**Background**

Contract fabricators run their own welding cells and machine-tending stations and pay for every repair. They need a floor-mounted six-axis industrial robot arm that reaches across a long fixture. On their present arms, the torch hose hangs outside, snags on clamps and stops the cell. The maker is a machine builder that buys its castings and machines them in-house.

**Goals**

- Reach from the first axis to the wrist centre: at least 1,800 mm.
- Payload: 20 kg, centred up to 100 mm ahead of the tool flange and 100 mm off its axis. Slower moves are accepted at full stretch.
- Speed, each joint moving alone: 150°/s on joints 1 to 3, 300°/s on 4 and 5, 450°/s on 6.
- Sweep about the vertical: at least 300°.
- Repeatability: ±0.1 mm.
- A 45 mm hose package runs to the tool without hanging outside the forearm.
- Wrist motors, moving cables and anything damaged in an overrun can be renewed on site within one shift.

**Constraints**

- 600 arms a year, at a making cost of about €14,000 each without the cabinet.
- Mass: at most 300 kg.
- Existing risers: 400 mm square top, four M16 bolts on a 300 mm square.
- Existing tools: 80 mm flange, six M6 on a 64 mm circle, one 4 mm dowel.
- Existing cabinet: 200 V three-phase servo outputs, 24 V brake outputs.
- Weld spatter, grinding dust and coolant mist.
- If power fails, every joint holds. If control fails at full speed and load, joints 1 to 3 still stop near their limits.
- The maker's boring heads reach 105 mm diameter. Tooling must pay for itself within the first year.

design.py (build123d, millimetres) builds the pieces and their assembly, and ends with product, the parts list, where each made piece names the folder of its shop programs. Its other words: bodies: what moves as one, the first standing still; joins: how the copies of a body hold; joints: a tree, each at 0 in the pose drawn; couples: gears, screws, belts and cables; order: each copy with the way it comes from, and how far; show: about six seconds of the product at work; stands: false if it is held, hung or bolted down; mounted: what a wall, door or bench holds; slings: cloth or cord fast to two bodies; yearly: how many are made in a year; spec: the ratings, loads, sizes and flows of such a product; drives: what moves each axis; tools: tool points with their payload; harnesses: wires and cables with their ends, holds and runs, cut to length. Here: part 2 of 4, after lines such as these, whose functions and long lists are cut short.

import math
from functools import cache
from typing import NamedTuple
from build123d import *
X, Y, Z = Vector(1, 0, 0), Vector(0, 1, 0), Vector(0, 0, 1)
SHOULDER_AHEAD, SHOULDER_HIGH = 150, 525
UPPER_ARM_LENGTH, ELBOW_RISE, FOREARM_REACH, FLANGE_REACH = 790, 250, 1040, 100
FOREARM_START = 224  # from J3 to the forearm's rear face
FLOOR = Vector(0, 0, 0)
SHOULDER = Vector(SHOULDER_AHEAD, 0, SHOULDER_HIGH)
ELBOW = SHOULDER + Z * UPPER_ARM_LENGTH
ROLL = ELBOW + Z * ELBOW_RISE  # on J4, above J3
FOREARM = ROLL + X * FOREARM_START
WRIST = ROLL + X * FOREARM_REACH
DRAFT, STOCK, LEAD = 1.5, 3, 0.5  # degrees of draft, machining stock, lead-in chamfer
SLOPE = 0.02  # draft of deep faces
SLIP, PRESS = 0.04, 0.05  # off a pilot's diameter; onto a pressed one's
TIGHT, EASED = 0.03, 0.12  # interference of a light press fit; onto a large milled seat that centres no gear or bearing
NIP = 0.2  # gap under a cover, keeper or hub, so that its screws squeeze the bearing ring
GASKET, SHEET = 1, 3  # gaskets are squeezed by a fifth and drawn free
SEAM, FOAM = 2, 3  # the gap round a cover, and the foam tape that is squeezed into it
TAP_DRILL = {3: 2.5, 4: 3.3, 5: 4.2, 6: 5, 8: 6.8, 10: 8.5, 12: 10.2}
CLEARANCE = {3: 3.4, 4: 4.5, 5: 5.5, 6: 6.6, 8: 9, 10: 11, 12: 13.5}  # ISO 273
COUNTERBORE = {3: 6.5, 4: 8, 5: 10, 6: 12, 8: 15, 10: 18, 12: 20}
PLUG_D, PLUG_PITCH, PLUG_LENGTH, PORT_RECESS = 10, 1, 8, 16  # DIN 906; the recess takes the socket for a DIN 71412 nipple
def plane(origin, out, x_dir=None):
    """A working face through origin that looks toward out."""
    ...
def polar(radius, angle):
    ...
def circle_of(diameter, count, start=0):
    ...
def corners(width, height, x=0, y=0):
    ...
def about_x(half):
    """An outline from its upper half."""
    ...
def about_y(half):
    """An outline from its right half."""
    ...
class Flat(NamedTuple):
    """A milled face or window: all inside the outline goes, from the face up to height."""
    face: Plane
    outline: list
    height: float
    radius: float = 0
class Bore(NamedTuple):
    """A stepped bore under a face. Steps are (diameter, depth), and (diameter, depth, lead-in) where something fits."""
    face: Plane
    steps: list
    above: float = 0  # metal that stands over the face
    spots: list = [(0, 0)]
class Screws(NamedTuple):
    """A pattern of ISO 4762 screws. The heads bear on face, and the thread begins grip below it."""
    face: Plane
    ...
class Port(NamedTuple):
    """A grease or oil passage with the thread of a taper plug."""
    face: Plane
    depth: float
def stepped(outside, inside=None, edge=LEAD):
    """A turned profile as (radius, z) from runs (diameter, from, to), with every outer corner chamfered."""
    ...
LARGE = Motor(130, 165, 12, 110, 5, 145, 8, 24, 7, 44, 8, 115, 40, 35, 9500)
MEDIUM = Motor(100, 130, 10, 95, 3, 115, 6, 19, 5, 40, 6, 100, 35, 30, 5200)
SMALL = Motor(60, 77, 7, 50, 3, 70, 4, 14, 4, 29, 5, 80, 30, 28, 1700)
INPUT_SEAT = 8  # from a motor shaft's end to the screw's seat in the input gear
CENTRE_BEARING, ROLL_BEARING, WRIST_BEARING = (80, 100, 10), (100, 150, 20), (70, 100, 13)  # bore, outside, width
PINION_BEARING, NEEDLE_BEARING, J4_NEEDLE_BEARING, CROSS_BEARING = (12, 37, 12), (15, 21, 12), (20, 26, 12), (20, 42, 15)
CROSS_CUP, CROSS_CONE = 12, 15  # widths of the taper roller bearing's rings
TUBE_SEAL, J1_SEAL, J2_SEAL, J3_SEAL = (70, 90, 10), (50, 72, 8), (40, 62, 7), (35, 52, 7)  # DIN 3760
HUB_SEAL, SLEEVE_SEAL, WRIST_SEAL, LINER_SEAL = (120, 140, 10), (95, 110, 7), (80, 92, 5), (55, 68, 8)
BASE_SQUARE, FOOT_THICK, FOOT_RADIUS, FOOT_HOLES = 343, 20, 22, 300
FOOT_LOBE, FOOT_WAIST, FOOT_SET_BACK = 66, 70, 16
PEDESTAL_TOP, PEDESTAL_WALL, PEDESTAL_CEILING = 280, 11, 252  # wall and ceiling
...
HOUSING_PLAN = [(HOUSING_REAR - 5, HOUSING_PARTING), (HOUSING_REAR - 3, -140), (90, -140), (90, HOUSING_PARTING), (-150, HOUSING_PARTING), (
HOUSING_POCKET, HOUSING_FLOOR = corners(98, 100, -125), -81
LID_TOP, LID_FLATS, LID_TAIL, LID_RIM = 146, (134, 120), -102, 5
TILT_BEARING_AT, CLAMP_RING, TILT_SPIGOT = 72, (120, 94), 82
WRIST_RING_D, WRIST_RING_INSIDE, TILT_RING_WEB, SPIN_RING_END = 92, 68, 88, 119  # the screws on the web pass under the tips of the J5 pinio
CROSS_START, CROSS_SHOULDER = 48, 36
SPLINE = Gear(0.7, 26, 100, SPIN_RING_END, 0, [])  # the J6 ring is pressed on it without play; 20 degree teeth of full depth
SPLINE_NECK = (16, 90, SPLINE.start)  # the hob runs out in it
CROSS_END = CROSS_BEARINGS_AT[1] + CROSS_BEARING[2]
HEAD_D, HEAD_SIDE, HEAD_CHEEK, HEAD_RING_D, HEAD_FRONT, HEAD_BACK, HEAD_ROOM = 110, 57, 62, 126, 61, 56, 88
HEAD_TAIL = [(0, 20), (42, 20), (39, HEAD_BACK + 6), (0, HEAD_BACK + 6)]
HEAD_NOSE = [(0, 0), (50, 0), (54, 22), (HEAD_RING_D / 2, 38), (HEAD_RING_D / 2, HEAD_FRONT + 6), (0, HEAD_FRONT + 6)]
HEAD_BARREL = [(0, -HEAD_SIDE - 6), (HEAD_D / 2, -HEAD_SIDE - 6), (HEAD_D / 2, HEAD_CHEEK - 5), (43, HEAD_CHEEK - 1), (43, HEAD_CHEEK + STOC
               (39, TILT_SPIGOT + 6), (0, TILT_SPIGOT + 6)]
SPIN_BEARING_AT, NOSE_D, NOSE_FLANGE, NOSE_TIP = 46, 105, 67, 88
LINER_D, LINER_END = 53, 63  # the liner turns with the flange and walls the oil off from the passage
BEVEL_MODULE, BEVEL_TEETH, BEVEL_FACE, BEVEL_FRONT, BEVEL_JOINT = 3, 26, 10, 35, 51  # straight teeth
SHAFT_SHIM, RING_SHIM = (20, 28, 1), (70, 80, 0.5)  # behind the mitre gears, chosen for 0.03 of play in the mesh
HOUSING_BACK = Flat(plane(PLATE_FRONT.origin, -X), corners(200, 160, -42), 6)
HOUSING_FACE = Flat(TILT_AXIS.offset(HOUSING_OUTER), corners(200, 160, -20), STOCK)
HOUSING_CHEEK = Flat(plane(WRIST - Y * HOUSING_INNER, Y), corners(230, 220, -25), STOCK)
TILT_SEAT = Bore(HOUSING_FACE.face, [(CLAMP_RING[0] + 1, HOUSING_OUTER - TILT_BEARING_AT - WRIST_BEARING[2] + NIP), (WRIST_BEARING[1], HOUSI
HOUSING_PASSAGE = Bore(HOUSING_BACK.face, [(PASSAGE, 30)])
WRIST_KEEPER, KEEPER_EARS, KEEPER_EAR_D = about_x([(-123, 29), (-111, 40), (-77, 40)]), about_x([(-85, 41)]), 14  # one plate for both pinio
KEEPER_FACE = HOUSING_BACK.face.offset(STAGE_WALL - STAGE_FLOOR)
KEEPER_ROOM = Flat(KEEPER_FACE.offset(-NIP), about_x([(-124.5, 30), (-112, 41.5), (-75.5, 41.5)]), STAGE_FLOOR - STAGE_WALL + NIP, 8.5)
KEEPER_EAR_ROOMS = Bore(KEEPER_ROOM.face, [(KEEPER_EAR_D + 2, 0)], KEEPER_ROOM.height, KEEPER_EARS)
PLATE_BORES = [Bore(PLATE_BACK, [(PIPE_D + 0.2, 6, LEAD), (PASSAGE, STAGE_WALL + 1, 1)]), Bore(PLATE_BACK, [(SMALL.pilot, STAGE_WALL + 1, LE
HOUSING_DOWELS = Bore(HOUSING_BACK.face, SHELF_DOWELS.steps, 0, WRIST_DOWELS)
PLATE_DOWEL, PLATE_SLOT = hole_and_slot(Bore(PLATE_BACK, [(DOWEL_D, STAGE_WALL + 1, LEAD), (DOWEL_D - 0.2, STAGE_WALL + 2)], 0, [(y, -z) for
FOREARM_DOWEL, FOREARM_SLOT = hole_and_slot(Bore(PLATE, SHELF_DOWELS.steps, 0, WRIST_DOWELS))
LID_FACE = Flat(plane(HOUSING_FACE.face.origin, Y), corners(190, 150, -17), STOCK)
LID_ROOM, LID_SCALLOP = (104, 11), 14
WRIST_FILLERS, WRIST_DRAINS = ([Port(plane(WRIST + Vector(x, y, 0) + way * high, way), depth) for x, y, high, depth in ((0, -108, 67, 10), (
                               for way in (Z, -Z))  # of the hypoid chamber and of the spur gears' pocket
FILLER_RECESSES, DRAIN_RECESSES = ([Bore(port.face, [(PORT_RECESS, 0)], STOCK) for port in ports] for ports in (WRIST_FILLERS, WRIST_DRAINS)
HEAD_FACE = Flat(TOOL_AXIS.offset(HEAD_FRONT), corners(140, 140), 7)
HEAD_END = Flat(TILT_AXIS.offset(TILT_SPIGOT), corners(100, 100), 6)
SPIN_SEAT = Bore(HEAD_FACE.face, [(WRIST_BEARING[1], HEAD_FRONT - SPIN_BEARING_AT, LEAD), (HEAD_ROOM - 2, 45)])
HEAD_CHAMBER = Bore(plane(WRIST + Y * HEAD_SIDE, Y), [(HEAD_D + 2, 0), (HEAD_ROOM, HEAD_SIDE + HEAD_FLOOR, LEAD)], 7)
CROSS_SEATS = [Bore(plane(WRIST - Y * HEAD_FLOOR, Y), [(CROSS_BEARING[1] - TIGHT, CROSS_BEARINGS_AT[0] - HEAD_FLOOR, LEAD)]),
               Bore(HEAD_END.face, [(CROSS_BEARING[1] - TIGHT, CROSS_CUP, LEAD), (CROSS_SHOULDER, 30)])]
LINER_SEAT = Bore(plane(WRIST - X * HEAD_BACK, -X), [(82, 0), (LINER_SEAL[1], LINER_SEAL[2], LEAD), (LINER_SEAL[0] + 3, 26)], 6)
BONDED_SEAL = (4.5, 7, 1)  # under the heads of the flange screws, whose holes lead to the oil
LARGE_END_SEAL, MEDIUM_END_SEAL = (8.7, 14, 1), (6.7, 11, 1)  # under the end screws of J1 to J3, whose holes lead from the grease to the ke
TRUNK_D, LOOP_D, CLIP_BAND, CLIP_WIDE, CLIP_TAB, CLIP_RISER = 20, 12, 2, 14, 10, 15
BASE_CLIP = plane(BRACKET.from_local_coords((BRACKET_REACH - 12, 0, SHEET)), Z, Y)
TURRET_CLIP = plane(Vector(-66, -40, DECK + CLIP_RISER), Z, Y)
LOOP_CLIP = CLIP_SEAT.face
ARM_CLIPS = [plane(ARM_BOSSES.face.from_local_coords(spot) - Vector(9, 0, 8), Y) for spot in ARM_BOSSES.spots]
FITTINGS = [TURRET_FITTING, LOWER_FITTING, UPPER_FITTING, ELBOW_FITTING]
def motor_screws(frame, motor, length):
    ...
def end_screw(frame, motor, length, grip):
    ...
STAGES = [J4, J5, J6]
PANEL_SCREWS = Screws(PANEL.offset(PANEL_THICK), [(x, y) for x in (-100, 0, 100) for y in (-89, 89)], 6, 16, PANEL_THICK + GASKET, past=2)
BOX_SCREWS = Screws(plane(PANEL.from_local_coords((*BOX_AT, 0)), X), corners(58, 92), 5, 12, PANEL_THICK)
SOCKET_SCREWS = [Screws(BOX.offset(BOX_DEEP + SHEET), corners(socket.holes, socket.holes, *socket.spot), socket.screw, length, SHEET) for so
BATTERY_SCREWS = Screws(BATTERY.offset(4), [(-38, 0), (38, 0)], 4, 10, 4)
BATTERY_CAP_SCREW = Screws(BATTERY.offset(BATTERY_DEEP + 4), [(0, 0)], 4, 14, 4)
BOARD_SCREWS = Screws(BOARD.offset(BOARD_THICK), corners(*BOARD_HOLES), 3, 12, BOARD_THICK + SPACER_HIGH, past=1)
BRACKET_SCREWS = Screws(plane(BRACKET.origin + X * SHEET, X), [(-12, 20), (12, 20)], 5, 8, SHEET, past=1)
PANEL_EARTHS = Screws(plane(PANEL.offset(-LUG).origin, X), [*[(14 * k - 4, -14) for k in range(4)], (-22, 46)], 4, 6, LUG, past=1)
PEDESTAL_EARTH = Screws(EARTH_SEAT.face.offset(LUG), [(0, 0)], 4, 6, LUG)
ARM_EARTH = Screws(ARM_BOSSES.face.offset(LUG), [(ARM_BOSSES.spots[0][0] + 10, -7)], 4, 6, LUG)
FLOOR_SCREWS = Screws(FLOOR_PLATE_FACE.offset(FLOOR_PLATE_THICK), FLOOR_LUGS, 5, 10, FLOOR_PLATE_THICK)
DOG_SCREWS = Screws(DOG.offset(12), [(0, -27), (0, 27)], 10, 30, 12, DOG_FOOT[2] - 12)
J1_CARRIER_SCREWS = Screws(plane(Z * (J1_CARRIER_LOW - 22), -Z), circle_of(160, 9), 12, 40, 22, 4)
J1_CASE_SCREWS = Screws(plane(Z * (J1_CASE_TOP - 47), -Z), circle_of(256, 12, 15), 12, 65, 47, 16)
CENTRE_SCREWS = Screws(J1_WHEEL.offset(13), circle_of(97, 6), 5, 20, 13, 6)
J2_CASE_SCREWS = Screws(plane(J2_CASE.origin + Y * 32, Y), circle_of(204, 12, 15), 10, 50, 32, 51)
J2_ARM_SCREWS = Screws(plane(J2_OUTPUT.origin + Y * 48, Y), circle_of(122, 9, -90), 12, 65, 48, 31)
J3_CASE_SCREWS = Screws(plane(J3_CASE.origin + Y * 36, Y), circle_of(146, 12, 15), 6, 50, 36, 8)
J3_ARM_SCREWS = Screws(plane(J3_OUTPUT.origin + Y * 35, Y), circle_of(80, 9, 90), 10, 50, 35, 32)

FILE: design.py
J1_MOTOR_SCREWS, J2_MOTOR_SCREWS, J3_MOTOR_SCREWS = motor_screws(J1_MOTOR, LARGE, 25), motor_screws(J2_MOTOR, LARGE, 25), motor_screws(J3_MOTOR, MEDIUM, 20)
J1_END_SCREW = end_screw(J1_ROTOR, LARGE, 20, J1_TEETH[1] - LARGE.shaft_end + LARGE_END_SEAL[2])
J2_END_SCREW, J3_END_SCREW = end_screw(J2_MOTOR, LARGE, 25, INPUT_SEAT + LARGE_END_SEAL[2]), end_screw(J3_MOTOR, MEDIUM, 20, INPUT_SEAT + MEDIUM_END_SEAL[2])
STAGE_MOTOR_SCREWS = [motor_screws(stage.motor, SMALL, 14) for stage in STAGES]
STAGE_END_SCREWS = [end_screw(stage.rotor, SMALL, 12, 3) for stage in STAGES]
KEEPER_SCREWS = [Screws(plane(J4.seat.offset(STAGE_FLOOR - KEEPER_THICK).origin, -Z), circle_of(KEEPER_HOLES, 3), 5, 16, KEEPER_THICK + NIP),
                 Screws(KEEPER_FACE.offset(KEEPER_THICK), [(-116, 0), (-84, 0), *KEEPER_EARS], 5, 16, KEEPER_THICK + NIP)]
SHOULDER_COVER_SCREWS = Screws(plane(Z * (DECK - 18), -Z), [(-173, -70), (-173, -174), (197, -174), (199, -22)], 6, 30, 18, 11)
CABLE_COVER_SCREWS = Screws(plane(Z * (DECK + 12), Z), [(-158, 16), (-158, -45), (-8, -71)], 5, 20, 12, 50)
STAND_SCREWS = Screws(STAND.offset(STAND_THICK), [(26, -14), (26, 14)], 5, 12, STAND_THICK)
FITTING_SCREWS = [Screws(face.offset(FITTING_FLANGE), circle_of(FITTING_EARS, 2), 5, length, FITTING_FLANGE) for face, length in zip(FITTINGS, (10, 16, 16, 16))]
CLIP_SCREWS = [Screws(face.offset(CLIP_BAND), [(0, 0)], 5, length, CLIP_BAND + under)
               for face, length, under in ((BASE_CLIP, 12, SHEET), (TURRET_CLIP, 25, CLIP_RISER), (LOOP_CLIP, 12, 0), *((face, 10, 0) for face in ARM_CLIPS))]
SHELF_SCREWS = Screws(CASE_SOLE.face.offset(14), [(78, -78), (192, 30), (189, -70)], 8, 30, 14, 12)
WALL_SCREWS = Screws(CASE_SOLE.face.offset(14), [(94, 64), (172, 64)], 8, 30, 14, 130)
ELBOW_COVER_SCREWS = Screws(SHELF_END.face.offset(4), [(-50, -108), (70, -87), (165, -87)], 5, 16, 4, 3)
COLLAR_SCREWS = Screws(CASE_FACE.face.offset(11), circle_of(163, 8, 22.5), 5, 20, 11, 7)
HUB_SCREWS = Screws(plane(ROLL + X * (RING_WEB - SLEEVE_FLOOR), -X), HUB_SPOTS, 6, 80, HUB_END - RING_WEB + SLEEVE_FLOOR)
REAR_SCREWS = Screws(REAR_FACE.offset(SHEET + GASKET), about_y([(70, -116), (101, -20), (101, 38), (34, 109)]), 5, 12, SHEET + GASKET, past=4)
HATCH_SCREWS = [Screws(face.offset(SHEET + GASKET), [(x, y) for x in (-58, 0, 58) for y in (-32, 32)], 4, 10, SHEET + GASKET, past=6) for face in HATCHES]
WRIST_SCREWS = Screws(PLATE.offset(32), about_x([(-14, 52), (24, 32)]), 8, 50, 32, 8)
PLATE_SCREWS = Screws(PLATE_BACK.offset(-5), about_x([(-101, 48), (-64, 63), (-35, 0)]), 4, 14, STAGE_WALL - 5, 5)
CLAMP_SCREWS = Screws(TILT_AXIS.offset(TILT_BEARING_AT + WRIST_BEARING[2] + SHEET), circle_of(110, 8), 5, 10, SHEET)
LID_SCREWS = Screws(HOUSING_FACE.face.offset(LID_RIM - 2), [p for p in circle_of(133, 8, 22.5) if p[0] > -50] + [(-88, 0)], 4, 10, LID_RIM - 2, 17)
TILT_SCREWS = Screws(TILT_AXIS.offset(TILT_RING_WEB), circle_of(55, 8), 5, 20, TILT_RING_WEB - TILT_SPIGOT)
CROSS_SCREW = Screws(TILT_AXIS.offset(SPIN_RING_END + 4), [(0, 0)], 8, 16, 4)
NOSE_SCREWS = Screws(TOOL_AXIS.offset(NOSE_FLANGE), circle_of(115, 8, 22.5), 4, 14, NOSE_FLANGE - HEAD_FRONT)
SIDE_SCREWS = Screws(HEAD_CHAMBER.face.offset(4), circle_of(99, 4, 45), 4, 10, 4)
FLANGE_SCREWS = Screws(TOOL_AXIS.offset(BEVEL_JOINT + 18), circle_of(62, 6, 30), 4, 25, 18, FLANGE_REACH - BEVEL_JOINT - 18)
FLANGE_HOLES = FLANGE_SCREWS._replace(face=FLANGE_SCREWS.face.offset(-BONDED_SEAL[2]), grip=FLANGE_SCREWS.grip - BONDED_SEAL[2], sunk=FLANGE_SCREWS.sunk + BONDED_SEAL[2])
TOOL_FACE = TOOL_AXIS.offset(FLANGE_REACH)
TOOL_HOLES, TOOL_DOWEL = Screws(TOOL_FACE, circle_of(64, 6), 6, 10, 0), Bore(TOOL_FACE, [(4, 7, LEAD), (3.8, 9)], 0, [polar(32, 15)])
FEEDER_HOLES = Screws(FEEDER_FACE.face, corners(60, 90, -25, 20), 8, 8, 0)
SCREWS = [PANEL_SCREWS, BOX_SCREWS, *SOCKET_SCREWS, BATTERY_SCREWS, BATTERY_CAP_SCREW, BOARD_SCREWS, BRACKET_SCREWS, PANEL_EARTHS, PEDESTAL_EARTH, ARM_EARTH,
          FLOOR_SCREWS, DOG_SCREWS, STAND_SCREWS, J1_CARRIER_SCREWS, J1_CASE_SCREWS, CENTRE_SCREWS,
          J2_CASE_SCREWS, J2_ARM_SCREWS, J3_CASE_SCREWS, J3_ARM_SCREWS, J1_MOTOR_SCREWS, J2_MOTOR_SCREWS, J3_MOTOR_SCREWS, J1_END_SCREW, J2_END_SCREW, J3_END_SCREW,
          *STAGE_MOTOR_SCREWS, *STAGE_END_SCREWS, *KEEPER_SCREWS, SHOULDER_COVER_SCREWS, CABLE_COVER_SCREWS, *FITTING_SCREWS, *CLIP_SCREWS, SHELF_SCREWS, WALL_SCREWS,
          ELBOW_COVER_SCREWS, COLLAR_SCREWS, HUB_SCREWS, REAR_SCREWS, *HATCH_SCREWS, WRIST_SCREWS, PLATE_SCREWS, CLAMP_SCREWS, LID_SCREWS, TILT_SCREWS, CROSS_SCREW,
          NOSE_SCREWS, SIDE_SCREWS, FLANGE_SCREWS]

# ---------------------------------------------------------------- turned pieces, along their joint's axis
ROLL_BEARING_END, SPIN_BEARING_END, TILT_BEARING_END = ROLL_BEARING_X + ROLL_BEARING[2], SPIN_BEARING_AT + WRIST_BEARING[2], TILT_BEARING_AT + WRIST_BEARING[2]
CABLE_TUBE = stepped([(TUBE_SEAL[0] + PRESS, TUBE_LOW, J1_CARRIER_LOW - 4), (TUBE_FLANGE, J1_CARRIER_LOW - 4, J1_CARRIER_LOW), (TUBE_SEAL[0], J1_CARRIER_LOW, TUBE_TOP)], [(TUBE_BORE, TUBE_LOW, TUBE_TOP)], 1)
J1_PIN = stepped([(J1_STOP_PIN.diameter + J1_STOP_PIN.press, -J1_STOP_PIN.sunk, J1_STOP_PIN.free)], edge=1)
J2_PIN, J3_PIN = (stepped([(pin.diameter + pin.press, -pin.sunk, pin.free), (STOP_PIN_HEAD[0], pin.free, pin.free + STOP_PIN_HEAD[1])], edge=1) for pin in (J2_STOP_PIN, J3_STOP_PIN))
HUB = stepped([(ROLL_BEARING[0], RING_END, ROLL_BEARING_END), (HUB_SEAL[0] - SLIP, ROLL_BEARING_END, HUB_END)], [(PIPE_D + 0.2, RING_END, HUB_END)])
COLLAR = stepped([(ROLL_BEARING[1] - SLIP, ROLL_BEARING_END, CASE_FRONT + NIP), (COLLAR_D, CASE_FRONT + NIP, COLLAR_END)],
                 [(HUB_SEAL[1] - 6, ROLL_BEARING_END, COLLAR_END - HUB_SEAL[2]), (HUB_SEAL[1], COLLAR_END - HUB_SEAL[2], COLLAR_END)])
SLEEVE = stepped([(SLEEVE_BRIM, SLEEVE_START, SLEEVE_START + SLEEVE_FLOOR), (SLEEVE_SEAL[0] - SLIP, SLEEVE_START + SLEEVE_FLOOR, RING_WEB)],
                 [(SLEEVE_BORE, SLEEVE_START, RING_WEB - SLEEVE_FLOOR), (PIPE_D + 1, RING_WEB - SLEEVE_FLOOR, RING_WEB)])
NOSE = stepped([(WRIST_BEARING[1] - SLIP, SPIN_BEARING_END, HEAD_FRONT + NIP), (HEAD_RING_D, HEAD_FRONT + NIP, NOSE_FLANGE), (NOSE_D, NOSE_FLANGE, NOSE_TIP)],
               [(WRIST_SEAL[1] - 4, SPIN_BEARING_END, NOSE_TIP - WRIST_SEAL[2]), (WRIST_SEAL[1], NOSE_TIP - WRIST_SEAL[2], NOSE_TIP)])
HEAD_COVER = stepped([(HEAD_ROOM - EASED, -4, 0), (HEAD_D, 0, SIDE_SCREWS.grip)])
HEAD_PORT = Port(SIDE_SCREWS.face, PLUG_LENGTH)
LINER_TRACK = (-HEAD_BACK - 2, 12 - HEAD_BACK)
LINER = stepped([(LINER_SEAL[0], *LINER_TRACK), (LINER_D + PRESS, LINER_TRACK[1], LINER_END)], [(PASSAGE, LINER_TRACK[0], LINER_END)])
SEAL_TRACK = stepped(*[[(d, HEAD_CHEEK, TILT_BEARING_AT)] for d in (WRIST_SEAL[0], WRIST_BEARING[0] + SLIP)])
TOOL_FLANGE = stepped([(WRIST_BEARING[0], BEVEL_JOINT + NIP, SPIN_BEARING_END), (WRIST_SEAL[0], SPIN_BEARING_END, FLANGE_REACH)],
                      [(LINER_D, BEVEL_JOINT + NIP, LINER_END), (PASSAGE, LINER_END, FLANGE_REACH)], 1)
BEVEL_RADIUS = BEVEL_MODULE * BEVEL_TEETH / 2
BEVEL_CONE = BEVEL_RADIUS * math.sqrt(2)
BEVEL_TOE = 1 - BEVEL_FACE / BEVEL_CONE
BEVEL_TIP = (BEVEL_RADIUS + BEVEL_MODULE / math.sqrt(2), BEVEL_RADIUS - BEVEL_MODULE / math.sqrt(2))
BEVEL_BACK = SPIN_BEARING_AT - RING_SHIM[2]
BEVEL_RIM = [(2 * BEVEL_RADIUS * BEVEL_TOE - BEVEL_FRONT, BEVEL_FRONT), (BEVEL_TIP[0] * BEVEL_TOE, BEVEL_TIP[1] * BEVEL_TOE), BEVEL_TIP, (BEVEL_RADIUS - 0.5, BEVEL_BACK)]
BEVEL_BORE = LINER_D + 0.5
BEVEL_RING = [(BEVEL_BORE / 2, BEVEL_FRONT), *BEVEL_RIM, (WRIST_BEARING[0] / 2, BEVEL_BACK), (WRIST_BEARING[0] / 2, BEVEL_JOINT - LEAD), (WRIST_BEARING[0] / 2 - LEAD, BEVEL_JOINT), (BEVEL_BORE / 2, BEVEL_JOINT)]
CROSS_HUB, CROSS_HUB_END, CROSS_SPACER_D = 30, CROSS_START - SHAFT_SHIM[2], 25
SPLINE_TIP = SPLINE.module * (SPLINE.teeth + 2) / 2
BEVEL_SHAFT = [(0, BEVEL_FRONT), *BEVEL_RIM, (CROSS_HUB / 2, BEVEL_BACK), (CROSS_HUB / 2, CROSS_HUB_END), (CROSS_BEARING[0] / 2, CROSS_HUB_END), (CROSS_BEARING[0] / 2, SPLINE_NECK[1] - 1),
               (SPLINE_TIP, SPLINE_NECK[1]), *[(SPLINE_NECK[0] / 2, z) for z in SPLINE_NECK[1:]], (SPLINE_TIP, SPLINE.start), (SPLINE_TIP, SPLINE.end - LEAD), (SPLINE_TIP - LEAD, SPLINE.end), (0, SPLINE.end)]
# The spacer is turned 0.8 too long and ground to 0.02 under the gap measured between the cones, which preloads them; it is drawn at its nominal length
CROSS_SPACER_ENDS, CROSS_SPACER_SIZES = (CROSS_START + CROSS_CONE, CROSS_END - CROSS_CONE), (CROSS_SPACER_D, CROSS_BEARING[0] + 0.2)
PANEL_BOX_WINDOW, PANEL_LEAD_HOLE, SHEET_CORNER = corners(42, 90, *BOX_AT), 12, 10
LEAD_BUSH = stepped([(PANEL_LEAD_HOLE + 4, -2, 0), (PANEL_LEAD_HOLE + 0.3, 0, PANEL_THICK - LEAD)], [(7, -2, PANEL_THICK - LEAD)])


# ---------------------------------------------------------------- modelling helpers
def set_in(points, inset):
    """An outline, counter-clockwise, with every side moved inward."""
    area = sum(a[0] * b[1] - a[1] * b[0] for a, b in zip(points, points[1:] + points[:1]))
    ring = [Vector(*p) for p in (points if area > 0 else points[::-1])]
    inward = [Z.cross(b - a).normalized() for a, b in zip(ring, ring[1:] + ring[:1])]
    return [tuple(p + (m + n) * (inset / (1 + m.dot(n))))[:2] for p, m, n in zip(ring, inward[-1:] + inward, inward)] if inset else [tuple(p)[:2] for p in ring]


def sketch(face, points, radius=0, inset=0):
    with BuildSketch(face) as outline:
        Polygon(*set_in(points, inset), align=None)
        if radius:
            fillet(outline.vertices(), radius)
    return outline.sketch


def discs(face, diameter, spots=((0, 0),)):
    with BuildSketch(face) as outline:
        with Locations(*spots):
            Circle(diameter / 2)
    return outline.sketch


def octagon(flats):
    return circle_of(flats / math.cos(math.pi / 8), 8, 22.5)


def through(face, points, mode=Mode.ADD, inset=0):
    """An outline extruded through everything."""
    extrude(sketch(face, points, inset=inset), amount=1000, both=True, mode=mode)


def crown(face, start, end):
    """Draft on two opposite ends, falling both ways from the parting."""
    through(face, about_x([(start + 0.5, 0), (start + 3.5, 150), (end - 3.5, 150), (end - 0.5, 0)]), Mode.INTERSECT)


def revolved(profile, axis=Plane.XY):
    with BuildPart() as body:
        revolve(sketch(Plane.XZ, profile), axis=Axis.Z)
    return body.part.moved(axis.location)


def within(frame, face):
    """A face of the product, in the coordinates of the piece that stands at frame."""
    place = frame.location if isinstance(frame, Plane) else Location(frame)
    return Plane(place.inverse() * face.location)


def cut_round(frame, face, spots, profile):
    cutter = revolved([p for p, q in zip(profile, profile[1:] + profile[:1]) if p != q])
    with Locations(*[within(frame, face).location * Pos(*spot) for spot in spots]):
        add(cutter, mode=Mode.SUBTRACT)


def mill(frame, *flats):
    for flat in flats:
        extrude(sketch(within(frame, flat.face), flat.outline, flat.radius), amount=flat.height, mode=Mode.SUBTRACT)


def bore(frame, *bores):
    for hole in bores:
        profile, top = [(0, hole.above)], hole.above
        for diameter, depth, *lead in hole.steps:
            r = diameter / 2
            profile += [(r + lead[0], top), (r, top - lead[0]), (r, -depth)] if lead else [(r, top), (r, -depth)]
            top = -depth
        cut_round(frame, hole.face, hole.spots, profile + [(0, top)])


def slot(frame, seat):
    for lead, depth, taper in ((0, seat.depth, 0), (LEAD, LEAD, 45)):
        with BuildSketch(within(frame, seat.face)) as mouth:
            SlotOverall(seat.length + 2 * lead, seat.width + 2 * lead)
        extrude(mouth.sketch, amount=-depth, taper=taper, mode=Mode.SUBTRACT)


def clearance(screws):
    head = [(COUNTERBORE[screws.size], 0)] if screws.sunk else []
    return Bore(screws.face, head + [(CLEARANCE[screws.size], screws.grip)], screws.sunk, screws.spots)


def thread(screws):
    return Bore(screws.face.offset(-screws.grip), [(screws.size, screws.thread_depth), (TAP_DRILL[screws.size], screws.drill_depth)], 0, screws.spots)


def passage(port):
    return Bore(port.face, [(PLUG_D, PLUG_LENGTH + 2 * PLUG_PITCH), (PLUG_D - PLUG_PITCH, max(port.depth, PLUG_LENGTH + 4 * PLUG_PITCH))])


def drill(frame, *patterns):
    bore(frame, *map(clearance, patterns))


def tap(frame, *patterns):
    bore(frame, *map(thread, patterns))


# ---------------------------------------------------------------- castings, as they leave the sand
def pedestal_section(z, rear, centre, radius, corner):
    with BuildSketch(Plane.XY.offset(z)) as section:
        with BuildLine():
            FilletPolyline((centre, radius), (rear, radius), (rear, -radius), (centre, -radius), radius=corner)
            ThreePointArc((centre, -radius), (centre + radius, 0), (centre, radius))
        make_face()
    return section.sketch


def stop_boss():
    with BuildPart() as boss:
        extrude(sketch(Plane.XY.offset(STOP_BOSS_LOW), STOP_BOSS, STOP_BOSS_CORNER), amount=PEDESTAL_TOP + STOCK - STOP_BOSS_LOW, taper=1)
    return boss.part


@cache
def pedestal_skin():
    half = BASE_SQUARE / 2
    side = [(half - FOOT_SET_BACK, FOOT_WAIST), (half, half - FOOT_LOBE), (half, half), (half - FOOT_LOBE, half), (FOOT_WAIST, half - FOOT_SET_BACK)]
    with BuildPart() as skin:
        loft([pedestal_section(*row, PEDESTAL_CORNER) for row in PEDESTAL_ROWS], ruled=True)
        through(Plane.XZ, PEDESTAL_FLAT, Mode.SUBTRACT)
        add(stop_boss())
        extrude(sketch(Plane.XY.offset(-STOCK), about_x(side + [(-x, y) for x, y in reversed(side)]), FOOT_RADIUS), amount=FOOT_THICK + STOCK, taper=DRAFT)
    return skin.part


@cache
def pedestal_room():
    rows = [(z, PEDESTAL_BACK, centre, radius - PEDESTAL_WALL) for z, (*_, centre, radius) in zip((-STOCK, PEDESTAL_CEILING), PEDESTAL_ROWS)]
    with BuildPart() as room:
        loft([pedestal_section(*row, PEDESTAL_CORNER - PEDESTAL_WALL) for row in rows], ruled=True)
        through(Plane.XZ, PEDESTAL_FLAT, Mode.SUBTRACT, -PEDESTAL_WALL)
        fillet(room.faces().sort_by(Axis.Z)[-1].edges(), 6)
        extrude(discs(EARTH_SEAT.face.offset(-EARTH_BOSS_HIGH), EARTH_BOSS_D), amount=EARTH_BOSS_HIGH + STOCK, taper=5, mode=Mode.SUBTRACT)
        add(stop_boss(), mode=Mode.SUBTRACT)
        extrude(discs(FLOOR_PLATE_FACE, FLOOR_LUG_D, FLOOR_LUGS), amount=-FLOOR_LUG_HIGH, mode=Mode.SUBTRACT)
    return room.part


def box_skin():
    with BuildPart() as skin:
        extrude(sketch(Plane.XY.offset(-STOCK), corners(*BOX_SIZE), 6), amount=BOX_DEEP + 2 * STOCK, taper=1)
    return skin.part


def box_room():
    with BuildPart() as room:
        with BuildSketch(Plane.XY.offset(-STOCK)) as mouth:
            Rectangle(BOX_SIZE[0] - 2 * BOX_WALL, BOX_SIZE[1] - 2 * BOX_WALL)
            chamfer(mouth.vertices(), BOX_BOSS)  # the corners take the screws
        extrude(amount=BOX_DEEP + STOCK - BOX_WALL, taper=1)
    return room.part

@cache
def turret_casting():
    axis = plane(SHOULDER, -Y)
    with BuildPart() as wall:
        extrude(sketch(Plane.XZ, WALL_OUTLINE), amount=WALL_THICK, taper=1)
        through(Plane.YZ, WALL_RELIEF, Mode.SUBTRACT)
        with BuildPart(mode=Mode.ADD):
            extrude(discs(axis.offset(70), J2_BOSS), amount=STOCK - J2_CASE_Y - 70, taper=DRAFT)
            extrude(sketch(Plane.XZ, WALL_OUTLINE), amount=WALL_THICK, taper=1, mode=Mode.INTERSECT)
    with BuildPart() as turret:
        through(Plane.XY, TURRET_PLAN)
        through(Plane.YZ, TURRET_SLAB, Mode.INTERSECT)
        add(revolved(TURRET_DISC))
        through(Plane.YZ, TURRET_CROWN, Mode.INTERSECT)
        extrude(sketch(Plane.XZ.offset(TURRET_RIM - 12), ZERO_MARK), amount=19, taper=3)
        extrude(sketch(Plane.XZ, DOG_BOSS), amount=DOG_BOSS_WIDE / 2, both=True, taper=DRAFT)
        add(wall.part)
        extrude(sketch(Plane.XZ, WALL_WEB), amount=WALL_WEB_THICK, taper=3)
        extrude(discs(axis.offset(-J2_WELL[1]), J2_WELL[0]), amount=120, taper=-2, mode=Mode.SUBTRACT)
    return turret.part


def turret_rooms():
    with BuildPart() as grease:
        revolve(sketch(Plane.XZ, GREASE_ROOM), axis=Axis.Z)
        extrude(sketch(Plane.XZ.offset(-GREASE_POCKET_Y[0]), GREASE_POCKET, 3), amount=GREASE_POCKET_Y[0] - GREASE_POCKET_Y[1])
    with BuildPart() as pocket:
        extrude(sketch(Plane.XZ, WALL_POCKET, 4), amount=WALL_POCKET_DEEP)
    return [grease.part, pocket.part]


@cache
def shoulder_cover_body(wall=0):
    """The enclosure's outside, or with wall its room, which is open below and toward the turret's wall."""
    side = [(x, z - 3 * wall) if z < DECK else (x, z) for x, z in COVER_SIDE]
    end = [(y - 3 * wall if y < 10 else y, z) for y, z in COVER_END]
    with BuildPart() as body:
        through(Plane.XZ, side, inset=wall)
        through(Plane.YZ, end, Mode.INTERSECT, wall)
        for reach in (-150, 250):
            loft([sketch(Plane.XY.offset(COVER_PARTING + rise), COVER_LOW_STEP, inset=-wall - abs(rise) * SLOPE) for rise in (0, reach)], mode=Mode.SUBTRACT)
        with BuildPart(mode=Mode.SUBTRACT):  # the ledge
            loft([sketch(Plane.XY.offset(COVER_PARTING + rise), COVER_HIGH_STEP, inset=-wall - rise * SLOPE) for rise in (-20, 250)])
            through(Plane.XZ, COVER_LEDGE, Mode.INTERSECT, -wall)
    return body.part


def cable_cover_body(wall=0):
    with BuildPart() as body:
        rows = ((DECK - STOCK, 0), (HOOD_SHOULDER - wall / 2, 1.5), (HOOD_TOP - wall, HOOD_BEVEL - wall / 2))
        loft([sketch(Plane.XY.offset(z), HOOD_PLAN, inset=inset + wall) for z, inset in rows], ruled=True)
        if wall:
            for spot in CABLE_COVER_SCREWS.spots:
                extrude(sketch(plane(Vector(*spot, DECK - STOCK), Z), octagon(HOOD_BOSS)), amount=HOOD_TOP - DECK, mode=Mode.SUBTRACT)
    return body.part


def arm_section(z, outer, crease, inner, face, width):
    half = [(0, outer), (face, outer + face * ARM_CROWN), (width, crease), (width - 1, inner - width * ARM_CROWN), (0, inner)]
    return sketch(Plane.XY.offset(z), about_y(half))


def arm_hub(row, drops, way):
    """The round end of the arm beyond a row."""
    z, outer, crease, inner, face, width = row
    lean = (width - face) / (crease - outer - face * ARM_CROWN)
    rims = []
    for y, half, drop in zip((outer, crease, inner), (face - lean * face * ARM_CROWN, width, width - 1), drops):
        with BuildSketch(plane(Vector(0, y, z), Y * way)) as rim:
            Ellipse(half, drop)
            Rectangle(3 * half, 2 * drop, align=(Align.CENTER, Align.MIN), mode=Mode.INTERSECT)
        rims.append(rim.sketch)
    with BuildPart() as hub:
        loft(rims, ruled=True)
        through(Plane.XY, about_y([(0, outer), (150, outer + 150 * ARM_CROWN), (150, inner - 150 * ARM_CROWN), (0, inner)]), Mode.INTERSECT)
    return hub.part


@cache
def upper_arm_skin():
    top = ARM_ROWS[-1]
    with BuildPart() as skin:
        loft([arm_section(*row) for row in ARM_ROWS], ruled=True)
        add(arm_hub(ARM_ROWS[0], ARM_HUB_DROP, 1))
        add(arm_hub(top, (top[4] + 1, top[5] + 1, top[5]), -1))
        loft([sketch(Plane.XY.offset(z), about_y([(width, root), (face, crest - face * ARM_CROWN), (0, crest)])) for z, root, crest, face, width in ARM_SPINE], ruled=True)
        for rows in (LOWER_SCOOP, UPPER_SCOOP, ARM_BAND):
            with BuildPart():
                loft([arm_section(*row) for row in rows], ruled=True)
                crown(Plane.ZX, rows[0][0], rows[-1][0])
        for seat, boss, deep in zip(ARM_SEATS, (J2_BOSS_D, J3_BOSS_D), (12, 28)):
            with BuildPart():
                extrude(discs(within(SHOULDER, seat.face).offset(-deep), boss), amount=deep + seat.above)
                crown(Plane.YX, -300, seat.face.origin.Y + seat.above)
        for outline, root, crest in STOP_RIBS:
            with BuildPart():
                extrude(sketch(Plane.XZ.offset(-crest), outline), amount=crest - root)
                crown(Plane.YX, -300, crest)
    return skin.part


@cache
def upper_arm_room():
    with BuildPart() as room:
        loft([arm_section(*row) for row in ARM_ROOM], ruled=True)
        for way in (LOWER_WAY, UPPER_WAY):
            loft([discs(Plane.XY.offset(z), FITTING_BORE + 6, [(0, y)]) for z, y in way], ruled=True)
        extrude(discs(within(SHOULDER, ARM_BOSSES.face).offset(STOCK), ARM_BOSS_D, ARM_BOSSES.spots), amount=-14, mode=Mode.SUBTRACT)
    return room.part


@cache
def elbow_casting():
    parting = Plane.XZ.offset(-ELBOW_PARTING)
    with BuildPart() as housing:
        extrude(sketch(parting, ELBOW_WALL), amount=ELBOW_PARTING - J3_CASE_Y + STOCK, taper=DRAFT)
        extrude(sketch(parting, ELBOW_COVER, inset=1), amount=ELBOW_APRON, taper=DRAFT)
        loft([sketch(parting, ELBOW_SHELF), sketch(Plane.XZ.offset(-SHELF_EDGE - STOCK), ELBOW_SHELF, inset=SHELF_DRAFT)])
        extrude(sketch(Plane.XZ.offset(STOCK - J3_CASE_Y), ELBOW_RIB), amount=ELBOW_RIB_HIGH, taper=5)
        with BuildSketch(Plane.XZ.offset(STOCK - J3_CASE_Y)):
            with Locations(J3_STOP_AT):
                SlotOverall(*J3_STOP_BOSS, rotation=J3_STOP_ANGLE + 90)
        extrude(amount=J3_CASE_Y - J3_STOP.face.origin.Y, taper=DRAFT)
        extrude(discs(Plane.XZ.offset(-J3_WELL[1]), J3_WELL[0]), amount=30, taper=-3, mode=Mode.SUBTRACT)
    return housing.part


@cache
def elbow_cover_body(wall=0):
    with BuildPart() as body:
        loft([sketch(Plane.XZ.offset(-y), ELBOW_COVER, inset=inset + wall) for y, inset in ((ELBOW_PARTING + SEAM, 0), (SHELF_EDGE + COVER_WALL - wall, SHELF_DRAFT))])
        if wall:  # the shelf closes the top
            loft([sketch(Plane.XZ.offset(-y), ELBOW_COVER_GAP, inset=inset) for y, inset in ((ELBOW_PARTING + SEAM, 0), (SHELF_EDGE, SHELF_DRAFT))])
    return body.part


@cache
def roll_case_skin():
    with BuildPart() as skin:
        loft([sketch(Plane.YZ.offset(x), section) for x, section in ((CASE_REAR - 8, CASE_HEAD), (CASE_CREASE, CASE_HEAD), (CASE_FRONT + 7, CASE_NOSE))], ruled=True)
        through(Plane.XY, CASE_PLAN, Mode.INTERSECT)
        for plan, end in ((NECK_PLAN, NECK_END), (CHIN_PLAN, CHIN_END)):
            with BuildPart():
                through(Plane.XY, plan)
                through(Plane.YZ, end, Mode.INTERSECT)
        for pad, side in ((CASE_PAD, CASE_HEAD), (NECK_PAD, NECK_END)):
            extrude(sketch(Plane.XZ.offset(-min(y for y, _ in side)), pad), amount=CASE_PAD_HIGH, taper=5)
        boss = within(ELBOW, CASE_BOSS_FACE.face).offset(STOCK)
        with BuildPart():
            extrude(discs(boss, CASE_BOSS_D), amount=-20)
            crown(Plane.ZY, 0, boss.origin.Z)
    return skin.part


@cache
def roll_case_room():
    with BuildPart() as room:
        extrude(sketch(Plane.YZ.offset(CASE_PARTITION), CASE_ROOM), amount=CASE_REAR + 9 - CASE_PARTITION)
        extrude(sketch(Plane.YZ.offset(CASE_PARTITION), CASE_MOUTH), amount=CASE_REAR - 8 - CASE_PARTITION)
        for gallery in CASE_GALLERIES:
            extrude(sketch(Plane.YZ.offset(CASE_PARTITION), gallery), amount=GALLERY_DEEP)
        extrude(discs(Plane.YZ.offset(CLIP_POST_X - STOCK), CLIP_POST_D, [CLIP_POST]), amount=CASE_PARTITION - CLIP_POST_X + STOCK, taper=-2, mode=Mode.SUBTRACT)
        extrude(discs(Plane.XY.offset(SHELF), KEEPER_D, [(J4_PINION_X, J4_OFFSET)]), amount=PINION_BOSS_TOP - SHELF, mode=Mode.SUBTRACT)
    return room.part


@cache
def forearm_skin():
    def section(x, half):
        return sketch(Plane.YZ.offset(x), about_x(half))

    with BuildPart() as skin:
        extrude(section(BULGE_START, BULGE_SECTION), amount=BULGE_FULL - BULGE_START)
        add(revolved(BULGE_CONE, plane(Y * BULGE_AXIS, X)), mode=Mode.INTERSECT)
        extrude(section(-6, TUBE_SECTION), amount=BULGE_FULL + 6)
        extrude(section(BULGE_FULL, BULGE_SECTION), amount=NOSE_START - BULGE_FULL)
        loft([section(NOSE_START, BULGE_SECTION), section(NOSE_END, NOSE_SECTION)], ruled=True)
        extrude(section(NOSE_END, NOSE_SECTION), amount=FOREARM_LENGTH + 6 - NOSE_END)
        through(Plane.XZ, about_x([(-5, 0), (-3, 90), (FOREARM_LENGTH + 3, 90), (FOREARM_LENGTH + 5, 0)]), Mode.INTERSECT)
        for x in FOREARM_PADS:
            extrude(sketch(Plane.XY, corners(*PAD_SIZE[:2], x, -62)), amount=PAD_SIZE[2], both=True, taper=2)
        for face in HATCHES:
            extrude(sketch(within(FOREARM, face).offset(-HATCH_PAD), corners(*HATCH_SIZE), 8, inset=-1), amount=HATCH_PAD + STOCK, taper=5)
    return skin.part


@cache
def forearm_room():
    with BuildPart() as room:
        loft([sketch(Plane.YZ.offset(x), about_x(half)) for x, half in FOREARM_ROOM], ruled=True)
        for face in HATCHES:
            extrude(sketch(within(FOREARM, face).offset(-12), corners(*HATCH_WINDOW), 10), amount=40, taper=2)
    return room.part


def lid_outline(flats, tail=None):
    """An octagon; with tail its rear side is drawn out to there."""
    return [(tail if tail and x < 1 - flats / 2 else x, z) for x, z in octagon(flats)]


@cache
def wrist_housing_casting():
    with BuildPart() as housing:
        loft([sketch(Plane.YZ.offset(x), about_x([(outer, HOUSING_FLAT), (HOUSING_CREASE, high - 3), (HOUSING_PARTING, high)])) for x, outer, high in HOUSING_ROWS], ruled=True)
        loft([sketch(Plane.YZ.offset(x), about_x([(HOUSING_PARTING, high), (-16, high - 3), *NOSE_SECTION[5:7]])) for x, _, high in HOUSING_ROWS], ruled=True)
        through(Plane.XY, HOUSING_PLAN, Mode.INTERSECT)
        extrude(sketch(Plane.XZ.offset(-HOUSING_PAD_Y[0]), HOUSING_PAD), amount=HOUSING_PAD_Y[0] - HOUSING_PAD_Y[1], taper=5)
        extrude(sketch(Plane.XZ.offset(-HOUSING_PARTING), octagon(HOUSING_FLATS)), amount=HOUSING_OUTER + STOCK + HOUSING_PARTING, taper=1)
        extrude(sketch(Plane.XZ.offset(-HOUSING_PARTING), lid_outline(HOUSING_FLATS, LID_TAIL - 2)), amount=HOUSING_OUTER + STOCK + HOUSING_PARTING, taper=1)
    return housing.part


def wrist_housing_room():
    with BuildPart() as room:
        extrude(sketch(Plane.XZ.offset(-HOUSING_FLOOR), HOUSING_POCKET, 10), amount=-80, taper=2)
    return room.part


def wrist_cover_skin():
    with BuildPart() as skin:
        rim = lid_outline(LID_FLATS[0], LID_TAIL)
        rows = ((HOUSING_OUTER - STOCK, rim, -0.5), (HOUSING_OUTER + LID_RIM, rim, 0), (LID_TOP, lid_outline(LID_FLATS[1]), 0))
        loft([sketch(Plane.XY.offset(z), points, inset=inset) for z, points, inset in rows], ruled=True)
    return skin.part


def wrist_cover_room():
    with BuildPart() as room:
        extrude(discs(Plane.XY.offset(HOUSING_OUTER - STOCK), LID_ROOM[0]), amount=LID_ROOM[1] + STOCK, taper=10)
        fillet(room.edges().sort_by(Axis.Z)[-1], 3)
    return room.part


@cache
def head_skin():
    with BuildPart() as skin:
        add(revolved(HEAD_BARREL, within(WRIST, TILT_AXIS)))
        add(revolved(HEAD_NOSE, within(WRIST, TOOL_AXIS)))
        add(revolved(HEAD_TAIL, plane(FLOOR, -X)))
        crown(Plane.XZ, -HEAD_BACK - 5, HEAD_FRONT + 5)
        crown(Plane.YZ, -TILT_SPIGOT - 5, HEAD_SIDE + 5)
    return skin.part


# ---------------------------------------------------------------- cast and machined pieces
def make_pedestal():
    with BuildPart() as pedestal:
        add(pedestal_skin())
        add(pedestal_room(), mode=Mode.SUBTRACT)
        mill(FLOOR, PEDESTAL_SOLE, PEDESTAL_FACE, PANEL_FLAT, PANEL_OPENING)
        bore(FLOOR, CARRIER_SEAT, FLOOR_HOLES, FLOOR_PINS, EARTH_SEAT, J1_STOP, J1_OUTLET_WAY, J1_OUTLET_RECESS, passage(J1_OUTLET))
        drill(FLOOR, J1_CARRIER_SCREWS)
        tap(FLOOR, PANEL_SCREWS, FLOOR_SCREWS, PEDESTAL_EARTH)
    return pedestal.part


BOX_RIM, BOX_END = Flat(plane(BOX.origin, X), corners(90, 124), STOCK), Flat(BOX.offset(BOX_DEEP), corners(90, 124), STOCK)
BOX_HOLES = [Bore(BOX_END.face, [(socket.back + 0.5, BOX_WALL + 1)], 0, [socket.spot]) for socket in SOCKETS]


def make_connector_box():
    with BuildPart() as box:
        add(box_skin())
        add(box_room(), mode=Mode.SUBTRACT)
        mill(BOX, BOX_RIM, BOX_END)
        bore(BOX, *BOX_HOLES)
        tap(BOX, BOX_SCREWS, *SOCKET_SCREWS)
    return box.part


def make_turret():
    with BuildPart() as turret:
        add(turret_casting())
        add(turret_rooms(), mode=Mode.SUBTRACT)
        mill(FLOOR, TURRET_UNDERSIDE, TURRET_DECK, DOG_SEAT)
        bore(FLOOR, J1_SEAT, J1_MOTOR_SEAT, J2_SEAT, J2_MOTOR_SEAT, J2_STOP, PIN_WAY, EYE_SEAT, *map(passage, [J1_INLET, *J2_PORTS]))
        drill(FLOOR, J2_CASE_SCREWS, SHOULDER_COVER_SCREWS)
        tap(FLOOR, J1_CASE_SCREWS, J1_MOTOR_SCREWS, J2_MOTOR_SCREWS, DOG_SCREWS, CABLE_COVER_SCREWS, STAND_SCREWS, CLIP_SCREWS[1], *EYE_HOLES)
    return turret.part


COVER_SOLE = Flat(plane(Z * DECK, -Z), corners(460, 420), STOCK + 1)
COVER_RIM = Flat(plane(Vector(SHOULDER_AHEAD, SEAM, SHOULDER_HIGH), -Y), corners(300, 400), 7)
COVER_BOSS_D, COVER_BOSS_HIGH = 24, 26
COVER_NOTCH = Flat(plane(Vector(NOTCH_X, 34, DECK + NOTCH_HIGH), -Z), corners(NOTCH_WIDE, 40), NOTCH_HIGH, 11)
HOOD_NOTCH = Flat(plane(Vector(NOTCH_X, 18, DECK), Y), corners(NOTCH_WIDE, 2 * NOTCH_HIGH), 12, 12)
HOOD_PAD = Flat(HOOD_FACE, corners(260, 80, 40, 29), STOCK)
HOOD_WAY = Flat(HOOD_FACE.offset(-8), corners(STAND_TONGUE[0] + 2, 96), 8, 12)  # open to the rim, so that the cover drops over the laid cables


@cache
def shoulder_cover_room():
    with BuildPart() as room:
        add(shoulder_cover_body(COVER_WALL))
        extrude(discs(COVER_SOLE.face.offset(STOCK), COVER_BOSS_D, SHOULDER_COVER_SCREWS.spots), amount=-COVER_BOSS_HIGH, mode=Mode.SUBTRACT)
    return room.part


def make_shoulder_cover():
    with BuildPart() as cover:
        add(shoulder_cover_body())
        add(shoulder_cover_room(), mode=Mode.SUBTRACT)
        mill(FLOOR, COVER_SOLE, COVER_RIM, COVER_NOTCH)
        tap(FLOOR, SHOULDER_COVER_SCREWS)
    return cover.part


def make_cable_cover():
    with BuildPart() as cover:
        add(cable_cover_body())
        add(cable_cover_body(HOOD_WALL), mode=Mode.SUBTRACT)
        mill(FLOOR, COVER_SOLE, HOOD_NOTCH, HOOD_PAD, HOOD_WAY)
        drill(FLOOR, CABLE_COVER_SCREWS)
    return cover.part


def make_upper_arm():
    with BuildPart() as arm:
        add(upper_arm_skin())
        add(upper_arm_room(), mode=Mode.SUBTRACT)
        for pad in ARM_PADS:
            with BuildPart(mode=Mode.SUBTRACT) as cut:
                extrude(sketch(within(SHOULDER, pad.face), pad.outline), amount=pad.height)
                fillet(cut.edges().filter_by(Axis.X).group_by(Axis.Y)[-1], ARM_PAD_CORNER)
        mill(SHOULDER, ARM_DUCT)
        bore(SHOULDER, *ARM_SEATS, ARM_WINDOWS, ARM_BOSSES, ARM_PORT_RECESS, passage(ARM_PORT), passage(J3_OUTLET))
        tap(SHOULDER, J2_ARM_SCREWS, J3_ARM_SCREWS, *FITTING_SCREWS[1:3], *CLIP_SCREWS[3:], ARM_EARTH)
    return arm.part


def make_elbow_housing():
    with BuildPart() as housing:
        add(elbow_casting())
        mill(ELBOW, SHELF_FACE, FEEDER_FACE, SHELF_END)
        bore(ELBOW, J3_SEAT, J3_MOTOR_SEAT, J3_STOP, J4_MOTOR_SEAT, SHELF_WAY, SHELF_DOWELS, J4_DRAIN_RECESS, J3_INLET_RECESS, J3_INLET_WAY, passage(J3_INLET), passage(J4_DRAIN))
        drill(ELBOW, J3_CASE_SCREWS, SHELF_SCREWS, WALL_SCREWS)
        tap(ELBOW, J3_MOTOR_SCREWS, STAGE_MOTOR_SCREWS[0], ELBOW_COVER_SCREWS, FEEDER_HOLES)
    return housing.part


def make_elbow_cover():
    with BuildPart() as cover:
        add(elbow_cover_body())
        add(elbow_cover_body(COVER_WALL), mode=Mode.SUBTRACT)
        drill(ELBOW, ELBOW_COVER_SCREWS)
    return cover.part

def make_roll_case():
    with BuildPart() as case:
        add(roll_case_skin())
        add(roll_case_room(), mode=Mode.SUBTRACT)
        mill(ELBOW, CASE_SOLE, CASE_BACK, CASE_FACE, CHIN_FACE, FITTING_PAD)
        bore(ELBOW, ROLL_SEAT, *stage_bores(J4), CASE_WAY, CASE_DOWEL, FITTING_WAY, CLIP_SEAT, CASE_BOSS_FACE, CASE_PORT_RECESS, passage(CASE_PORT))
        slot(ELBOW, CASE_SLOT)
        tap(ELBOW, SHELF_SCREWS, WALL_SCREWS, KEEPER_SCREWS[0], COLLAR_SCREWS, REAR_SCREWS, FITTING_SCREWS[3], CLIP_SCREWS[2])
    return case.part


def make_forearm():
    with BuildPart() as forearm:
        add(forearm_skin())
        add(forearm_room(), mode=Mode.SUBTRACT)
        mill(FOREARM, FOREARM_BACK, FOREARM_FRONT, FOREARM_WAY, MOTOR_ROOM, *HATCH_FLATS)
        bore(FOREARM, HUB_SEAT, FOREARM_DOWEL)
        slot(FOREARM, FOREARM_SLOT)
        tap(FOREARM, HUB_SCREWS, WRIST_SCREWS, *HATCH_SCREWS)
    return forearm.part


def make_wrist_housing():
    with BuildPart() as housing:
        add(wrist_housing_casting())
        add(wrist_housing_room(), mode=Mode.SUBTRACT)
        mill(WRIST, HOUSING_BACK, HOUSING_FACE, HOUSING_CHEEK, KEEPER_ROOM)
        bore(WRIST, TILT_SEAT, *stage_bores(J5), *stage_bores(J6), KEEPER_EAR_ROOMS, HOUSING_PASSAGE, HOUSING_DOWELS)
        bore(WRIST, *FILLER_RECESSES, *DRAIN_RECESSES, *map(passage, WRIST_FILLERS + WRIST_DRAINS))
        drill(WRIST, WRIST_SCREWS)
        tap(WRIST, PLATE_SCREWS, KEEPER_SCREWS[1], CLAMP_SCREWS, LID_SCREWS)
    return housing.part


LID_HOLES = Bore(LID_SCREWS.face, [(LID_SCALLOP, 0), clearance(LID_SCREWS).steps[-1]], LID_SCREWS.sunk, LID_SCREWS.spots)


def make_wrist_cover():
    with BuildPart() as cover:
        add(wrist_cover_skin())
        add(wrist_cover_room(), mode=Mode.SUBTRACT)
        mill(TILT_AXIS, LID_FACE)
        bore(TILT_AXIS, LID_HOLES)
    return cover.part


def make_wrist_head():
    with BuildPart() as head:
        add(head_skin())
        mill(WRIST, HEAD_FACE, HEAD_END)
        r = WRIST_BEARING[0] / 2
        cut_round(WRIST, TILT_AXIS, [(0, 0)], [(r, HEAD_CHEEK), (HEAD_D, HEAD_CHEEK), (HEAD_D, TILT_SPIGOT), (r - LEAD, TILT_SPIGOT), (r, TILT_SPIGOT - LEAD)])
        bore(WRIST, SPIN_SEAT, HEAD_CHAMBER, *CROSS_SEATS, LINER_SEAT)
        tap(WRIST, TILT_SCREWS, NOSE_SCREWS, SIDE_SCREWS)
    return head.part


# ---------------------------------------------------------------- milled and sheet pieces
PLATE_OUTLINE = about_x(NOSE_SECTION[1:-1])


def make_motor_plate():
    with BuildPart() as plate:
        extrude(sketch(Plane.XY, PLATE_OUTLINE, inset=-1), amount=STAGE_WALL)
        bore(PLATE, *PLATE_BORES, PLATE_DOWEL)
        slot(PLATE, PLATE_SLOT)
        drill(PLATE, WRIST_SCREWS, PLATE_SCREWS)
        tap(PLATE, *STAGE_MOTOR_SCREWS[1:])
    return plate.part


def make_stop_block():
    with BuildPart() as block:
        extrude(sketch(Plane.XY, DOG_OUTLINE), amount=DOG_FOOT[2])
        Box(*DOG_POST, align=(Align.CENTER, Align.CENTER, Align.MIN))
        drill(DOG, DOG_SCREWS)
    return block.part


def make_connector_panel():
    with BuildPart() as panel:
        extrude(sketch(Plane.XY, corners(*PANEL_SIZE), SHEET_CORNER), amount=PANEL_THICK)
        extrude(sketch(Plane.XY, PANEL_BOX_WINDOW, SHEET_CORNER), amount=PANEL_THICK, mode=Mode.SUBTRACT)
        extrude(discs(Plane.XY, PANEL_LEAD_HOLE, [BATTERY_AT]), amount=PANEL_THICK, mode=Mode.SUBTRACT)
        drill(PANEL, PANEL_SCREWS, BOX_SCREWS)
        tap(PANEL, BATTERY_SCREWS, BOARD_SCREWS, BRACKET_SCREWS, PANEL_EARTHS)
    return panel.part


def cut_sheet(frame, outline, radius, thick, screws, window=None, hole=None):
    with BuildPart() as sheet:
        extrude(sketch(Plane.XY, outline, radius), amount=thick)
        if window:
            extrude(sketch(Plane.XY, window, radius), amount=thick, mode=Mode.SUBTRACT)
        if hole:
            extrude(discs(Plane.XY, hole), amount=thick, mode=Mode.SUBTRACT)
        drill(frame, screws)
    return sheet.part


def make_panel_gasket():
    return cut_sheet(PANEL_FLAT.face, corners(*PANEL_SIZE), SHEET_CORNER, GASKET, PANEL_SCREWS, PANEL_OPENING.outline)


def make_floor_plate():
    return cut_sheet(FLOOR_PLATE_FACE, FLOOR_PLATE, SHEET_CORNER, FLOOR_PLATE_THICK, FLOOR_SCREWS)


def make_rear_cover():
    return cut_sheet(REAR_FACE.offset(GASKET), REAR_COVER, SHEET_CORNER, SHEET, REAR_SCREWS, hole=PIPE_D + 2)


def make_rear_gasket():
    return cut_sheet(REAR_FACE, REAR_COVER, SHEET_CORNER, GASKET, REAR_SCREWS, [(y, z - ELBOW_RISE) for y, z in CASE_MOUTH if y])


def make_forearm_hatch():
    return cut_sheet(HATCHES[0].offset(GASKET), corners(*HATCH_SIZE), 8, SHEET, HATCH_SCREWS[0])


def make_hatch_gasket():
    return cut_sheet(HATCHES[0], corners(*HATCH_SIZE), 8, GASKET, HATCH_SCREWS[0], corners(*HATCH_WINDOW))


def make_encoder_board():
    return cut_sheet(BOARD, corners(*BOARD_SIZE), 0, BOARD_THICK, BOARD_SCREWS)


def make_clamp_ring():
    with BuildPart() as ring:
        with BuildSketch():
            Circle(CLAMP_RING[0] / 2)
            Circle(CLAMP_RING[1] / 2, mode=Mode.SUBTRACT)
        extrude(amount=SHEET)
        drill(TILT_AXIS.offset(TILT_BEARING_END), CLAMP_SCREWS)
    return ring.part


def make_keeper_plate():
    with BuildPart() as keeper:
        add(ring(KEEPER_BORE, KEEPER_D, KEEPER_THICK))
        drill(J4.seat.offset(STAGE_FLOOR - KEEPER_THICK), KEEPER_SCREWS[0])
    return keeper.part


def make_wrist_keeper():
    with BuildPart() as keeper:
        extrude(sketch(Plane.XY, WRIST_KEEPER, 8), amount=KEEPER_THICK)
        extrude(discs(Plane.XY, KEEPER_EAR_D, KEEPER_EARS), amount=KEEPER_THICK)
        with Locations(*[within(KEEPER_FACE, stage.seat.offset(STAGE_FLOOR)).origin for stage in (J5, J6)]):
            Hole(KEEPER_BORE / 2)
        drill(KEEPER_FACE, KEEPER_SCREWS[1])
    return keeper.part


def bent_angle(reach, high, wide, thick):
    """A right angle of sheet: one leg lies along x, the other stands along z."""
    with BuildPart() as angle:
        with BuildSketch(Plane.XZ) as section:
            Polygon((0, 0), (reach, 0), (reach, thick), (thick, thick), (thick, high), (0, high), align=None)
            fillet(section.vertices().sort_by_distance((thick, thick))[0], thick)
            fillet(section.vertices().sort_by_distance((0, 0))[0], 2 * thick)
        extrude(amount=wide / 2, both=True)
    return angle.part


def make_cable_bracket():
    with BuildPart() as bracket:
        add(bent_angle(BRACKET_REACH, BRACKET_LEG, BRACKET_WIDE, SHEET))
        drill(BRACKET, BRACKET_SCREWS, CLIP_SCREWS[0])
    return bracket.part


def make_conduit_bracket():
    (wide, high), (tongue, reach) = STAND_PLATE, STAND_TONGUE
    with BuildPart() as bracket:
        add(bent_angle(reach, high, tongue, STAND_THICK))
        extrude(sketch(Plane.YZ, corners(wide, high - STAND_NECK, 0, (high + STAND_NECK) / 2), SHEET_CORNER), amount=STAND_THICK)
        bore(STAND, Bore(TURRET_FITTING, [(STAND_HOLE, STAND_THICK)]))
        drill(STAND, STAND_SCREWS)
        tap(STAND, FITTING_SCREWS[0])
    return bracket.part


# ---------------------------------------------------------------- turned pieces
def turned(profile, frame=None, *holes):
    with BuildPart() as piece:
        revolve(sketch(Plane.XZ, profile), axis=Axis.Z)
        bore(frame, *holes)
    return piece.part


HUB_CABLE_WAY = Flat(HUB_SCREWS.face.offset(-HUB_SCREWS.grip), HUB_SLOT, HUB_SCREWS.grip, HUB_SLOT_RADIUS)
PIPE_END = FOREARM_START + FOREARM_LENGTH + 5


def make_cable_tube():
    return turned(CABLE_TUBE)


def hub_piece(blank):
    """A piece of the stack that is screwed to the forearm."""
    with BuildPart() as piece:
        add(blank)
        drill(ROLL_AXIS, HUB_SCREWS)
        mill(ROLL_AXIS, HUB_CABLE_WAY)
    return piece.part


def make_roll_hub():
    return hub_piece(turned(HUB))


def make_roll_collar():
    return turned(COLLAR, ROLL_AXIS, clearance(COLLAR_SCREWS))


def make_brimmed_sleeve():
    return hub_piece(turned(SLEEVE))


def make_nose_cap():
    return turned(NOSE, TOOL_AXIS, clearance(NOSE_SCREWS))


def make_head_cover():
    return turned(HEAD_COVER, HEAD_CHAMBER.face, clearance(SIDE_SCREWS), passage(HEAD_PORT))


def make_head_liner():
    return turned(LINER)


def make_seal_track():
    return turned(SEAL_TRACK)


def make_j1_stop_pin():
    return turned(J1_PIN)


def make_j2_stop_pin():
    return turned(J2_PIN)


def make_j3_stop_pin():
    return turned(J3_PIN)


def cross_spacer_profile(stock=0):
    start, end = CROSS_SPACER_ENDS
    return stepped(*[[(d, start - stock, end + stock)] for d in CROSS_SPACER_SIZES], 0.2 + stock)


def make_cross_spacer():
    return turned(cross_spacer_profile())


def make_tool_flange():
    return turned(TOOL_FLANGE, TOOL_AXIS, clearance(FLANGE_HOLES), thread(TOOL_HOLES), TOOL_DOWEL)


def make_guide_pipe():
    return ring(PIPE_D - 2 * PIPE_WALL, PIPE_D, PIPE_END - PIPE_START)
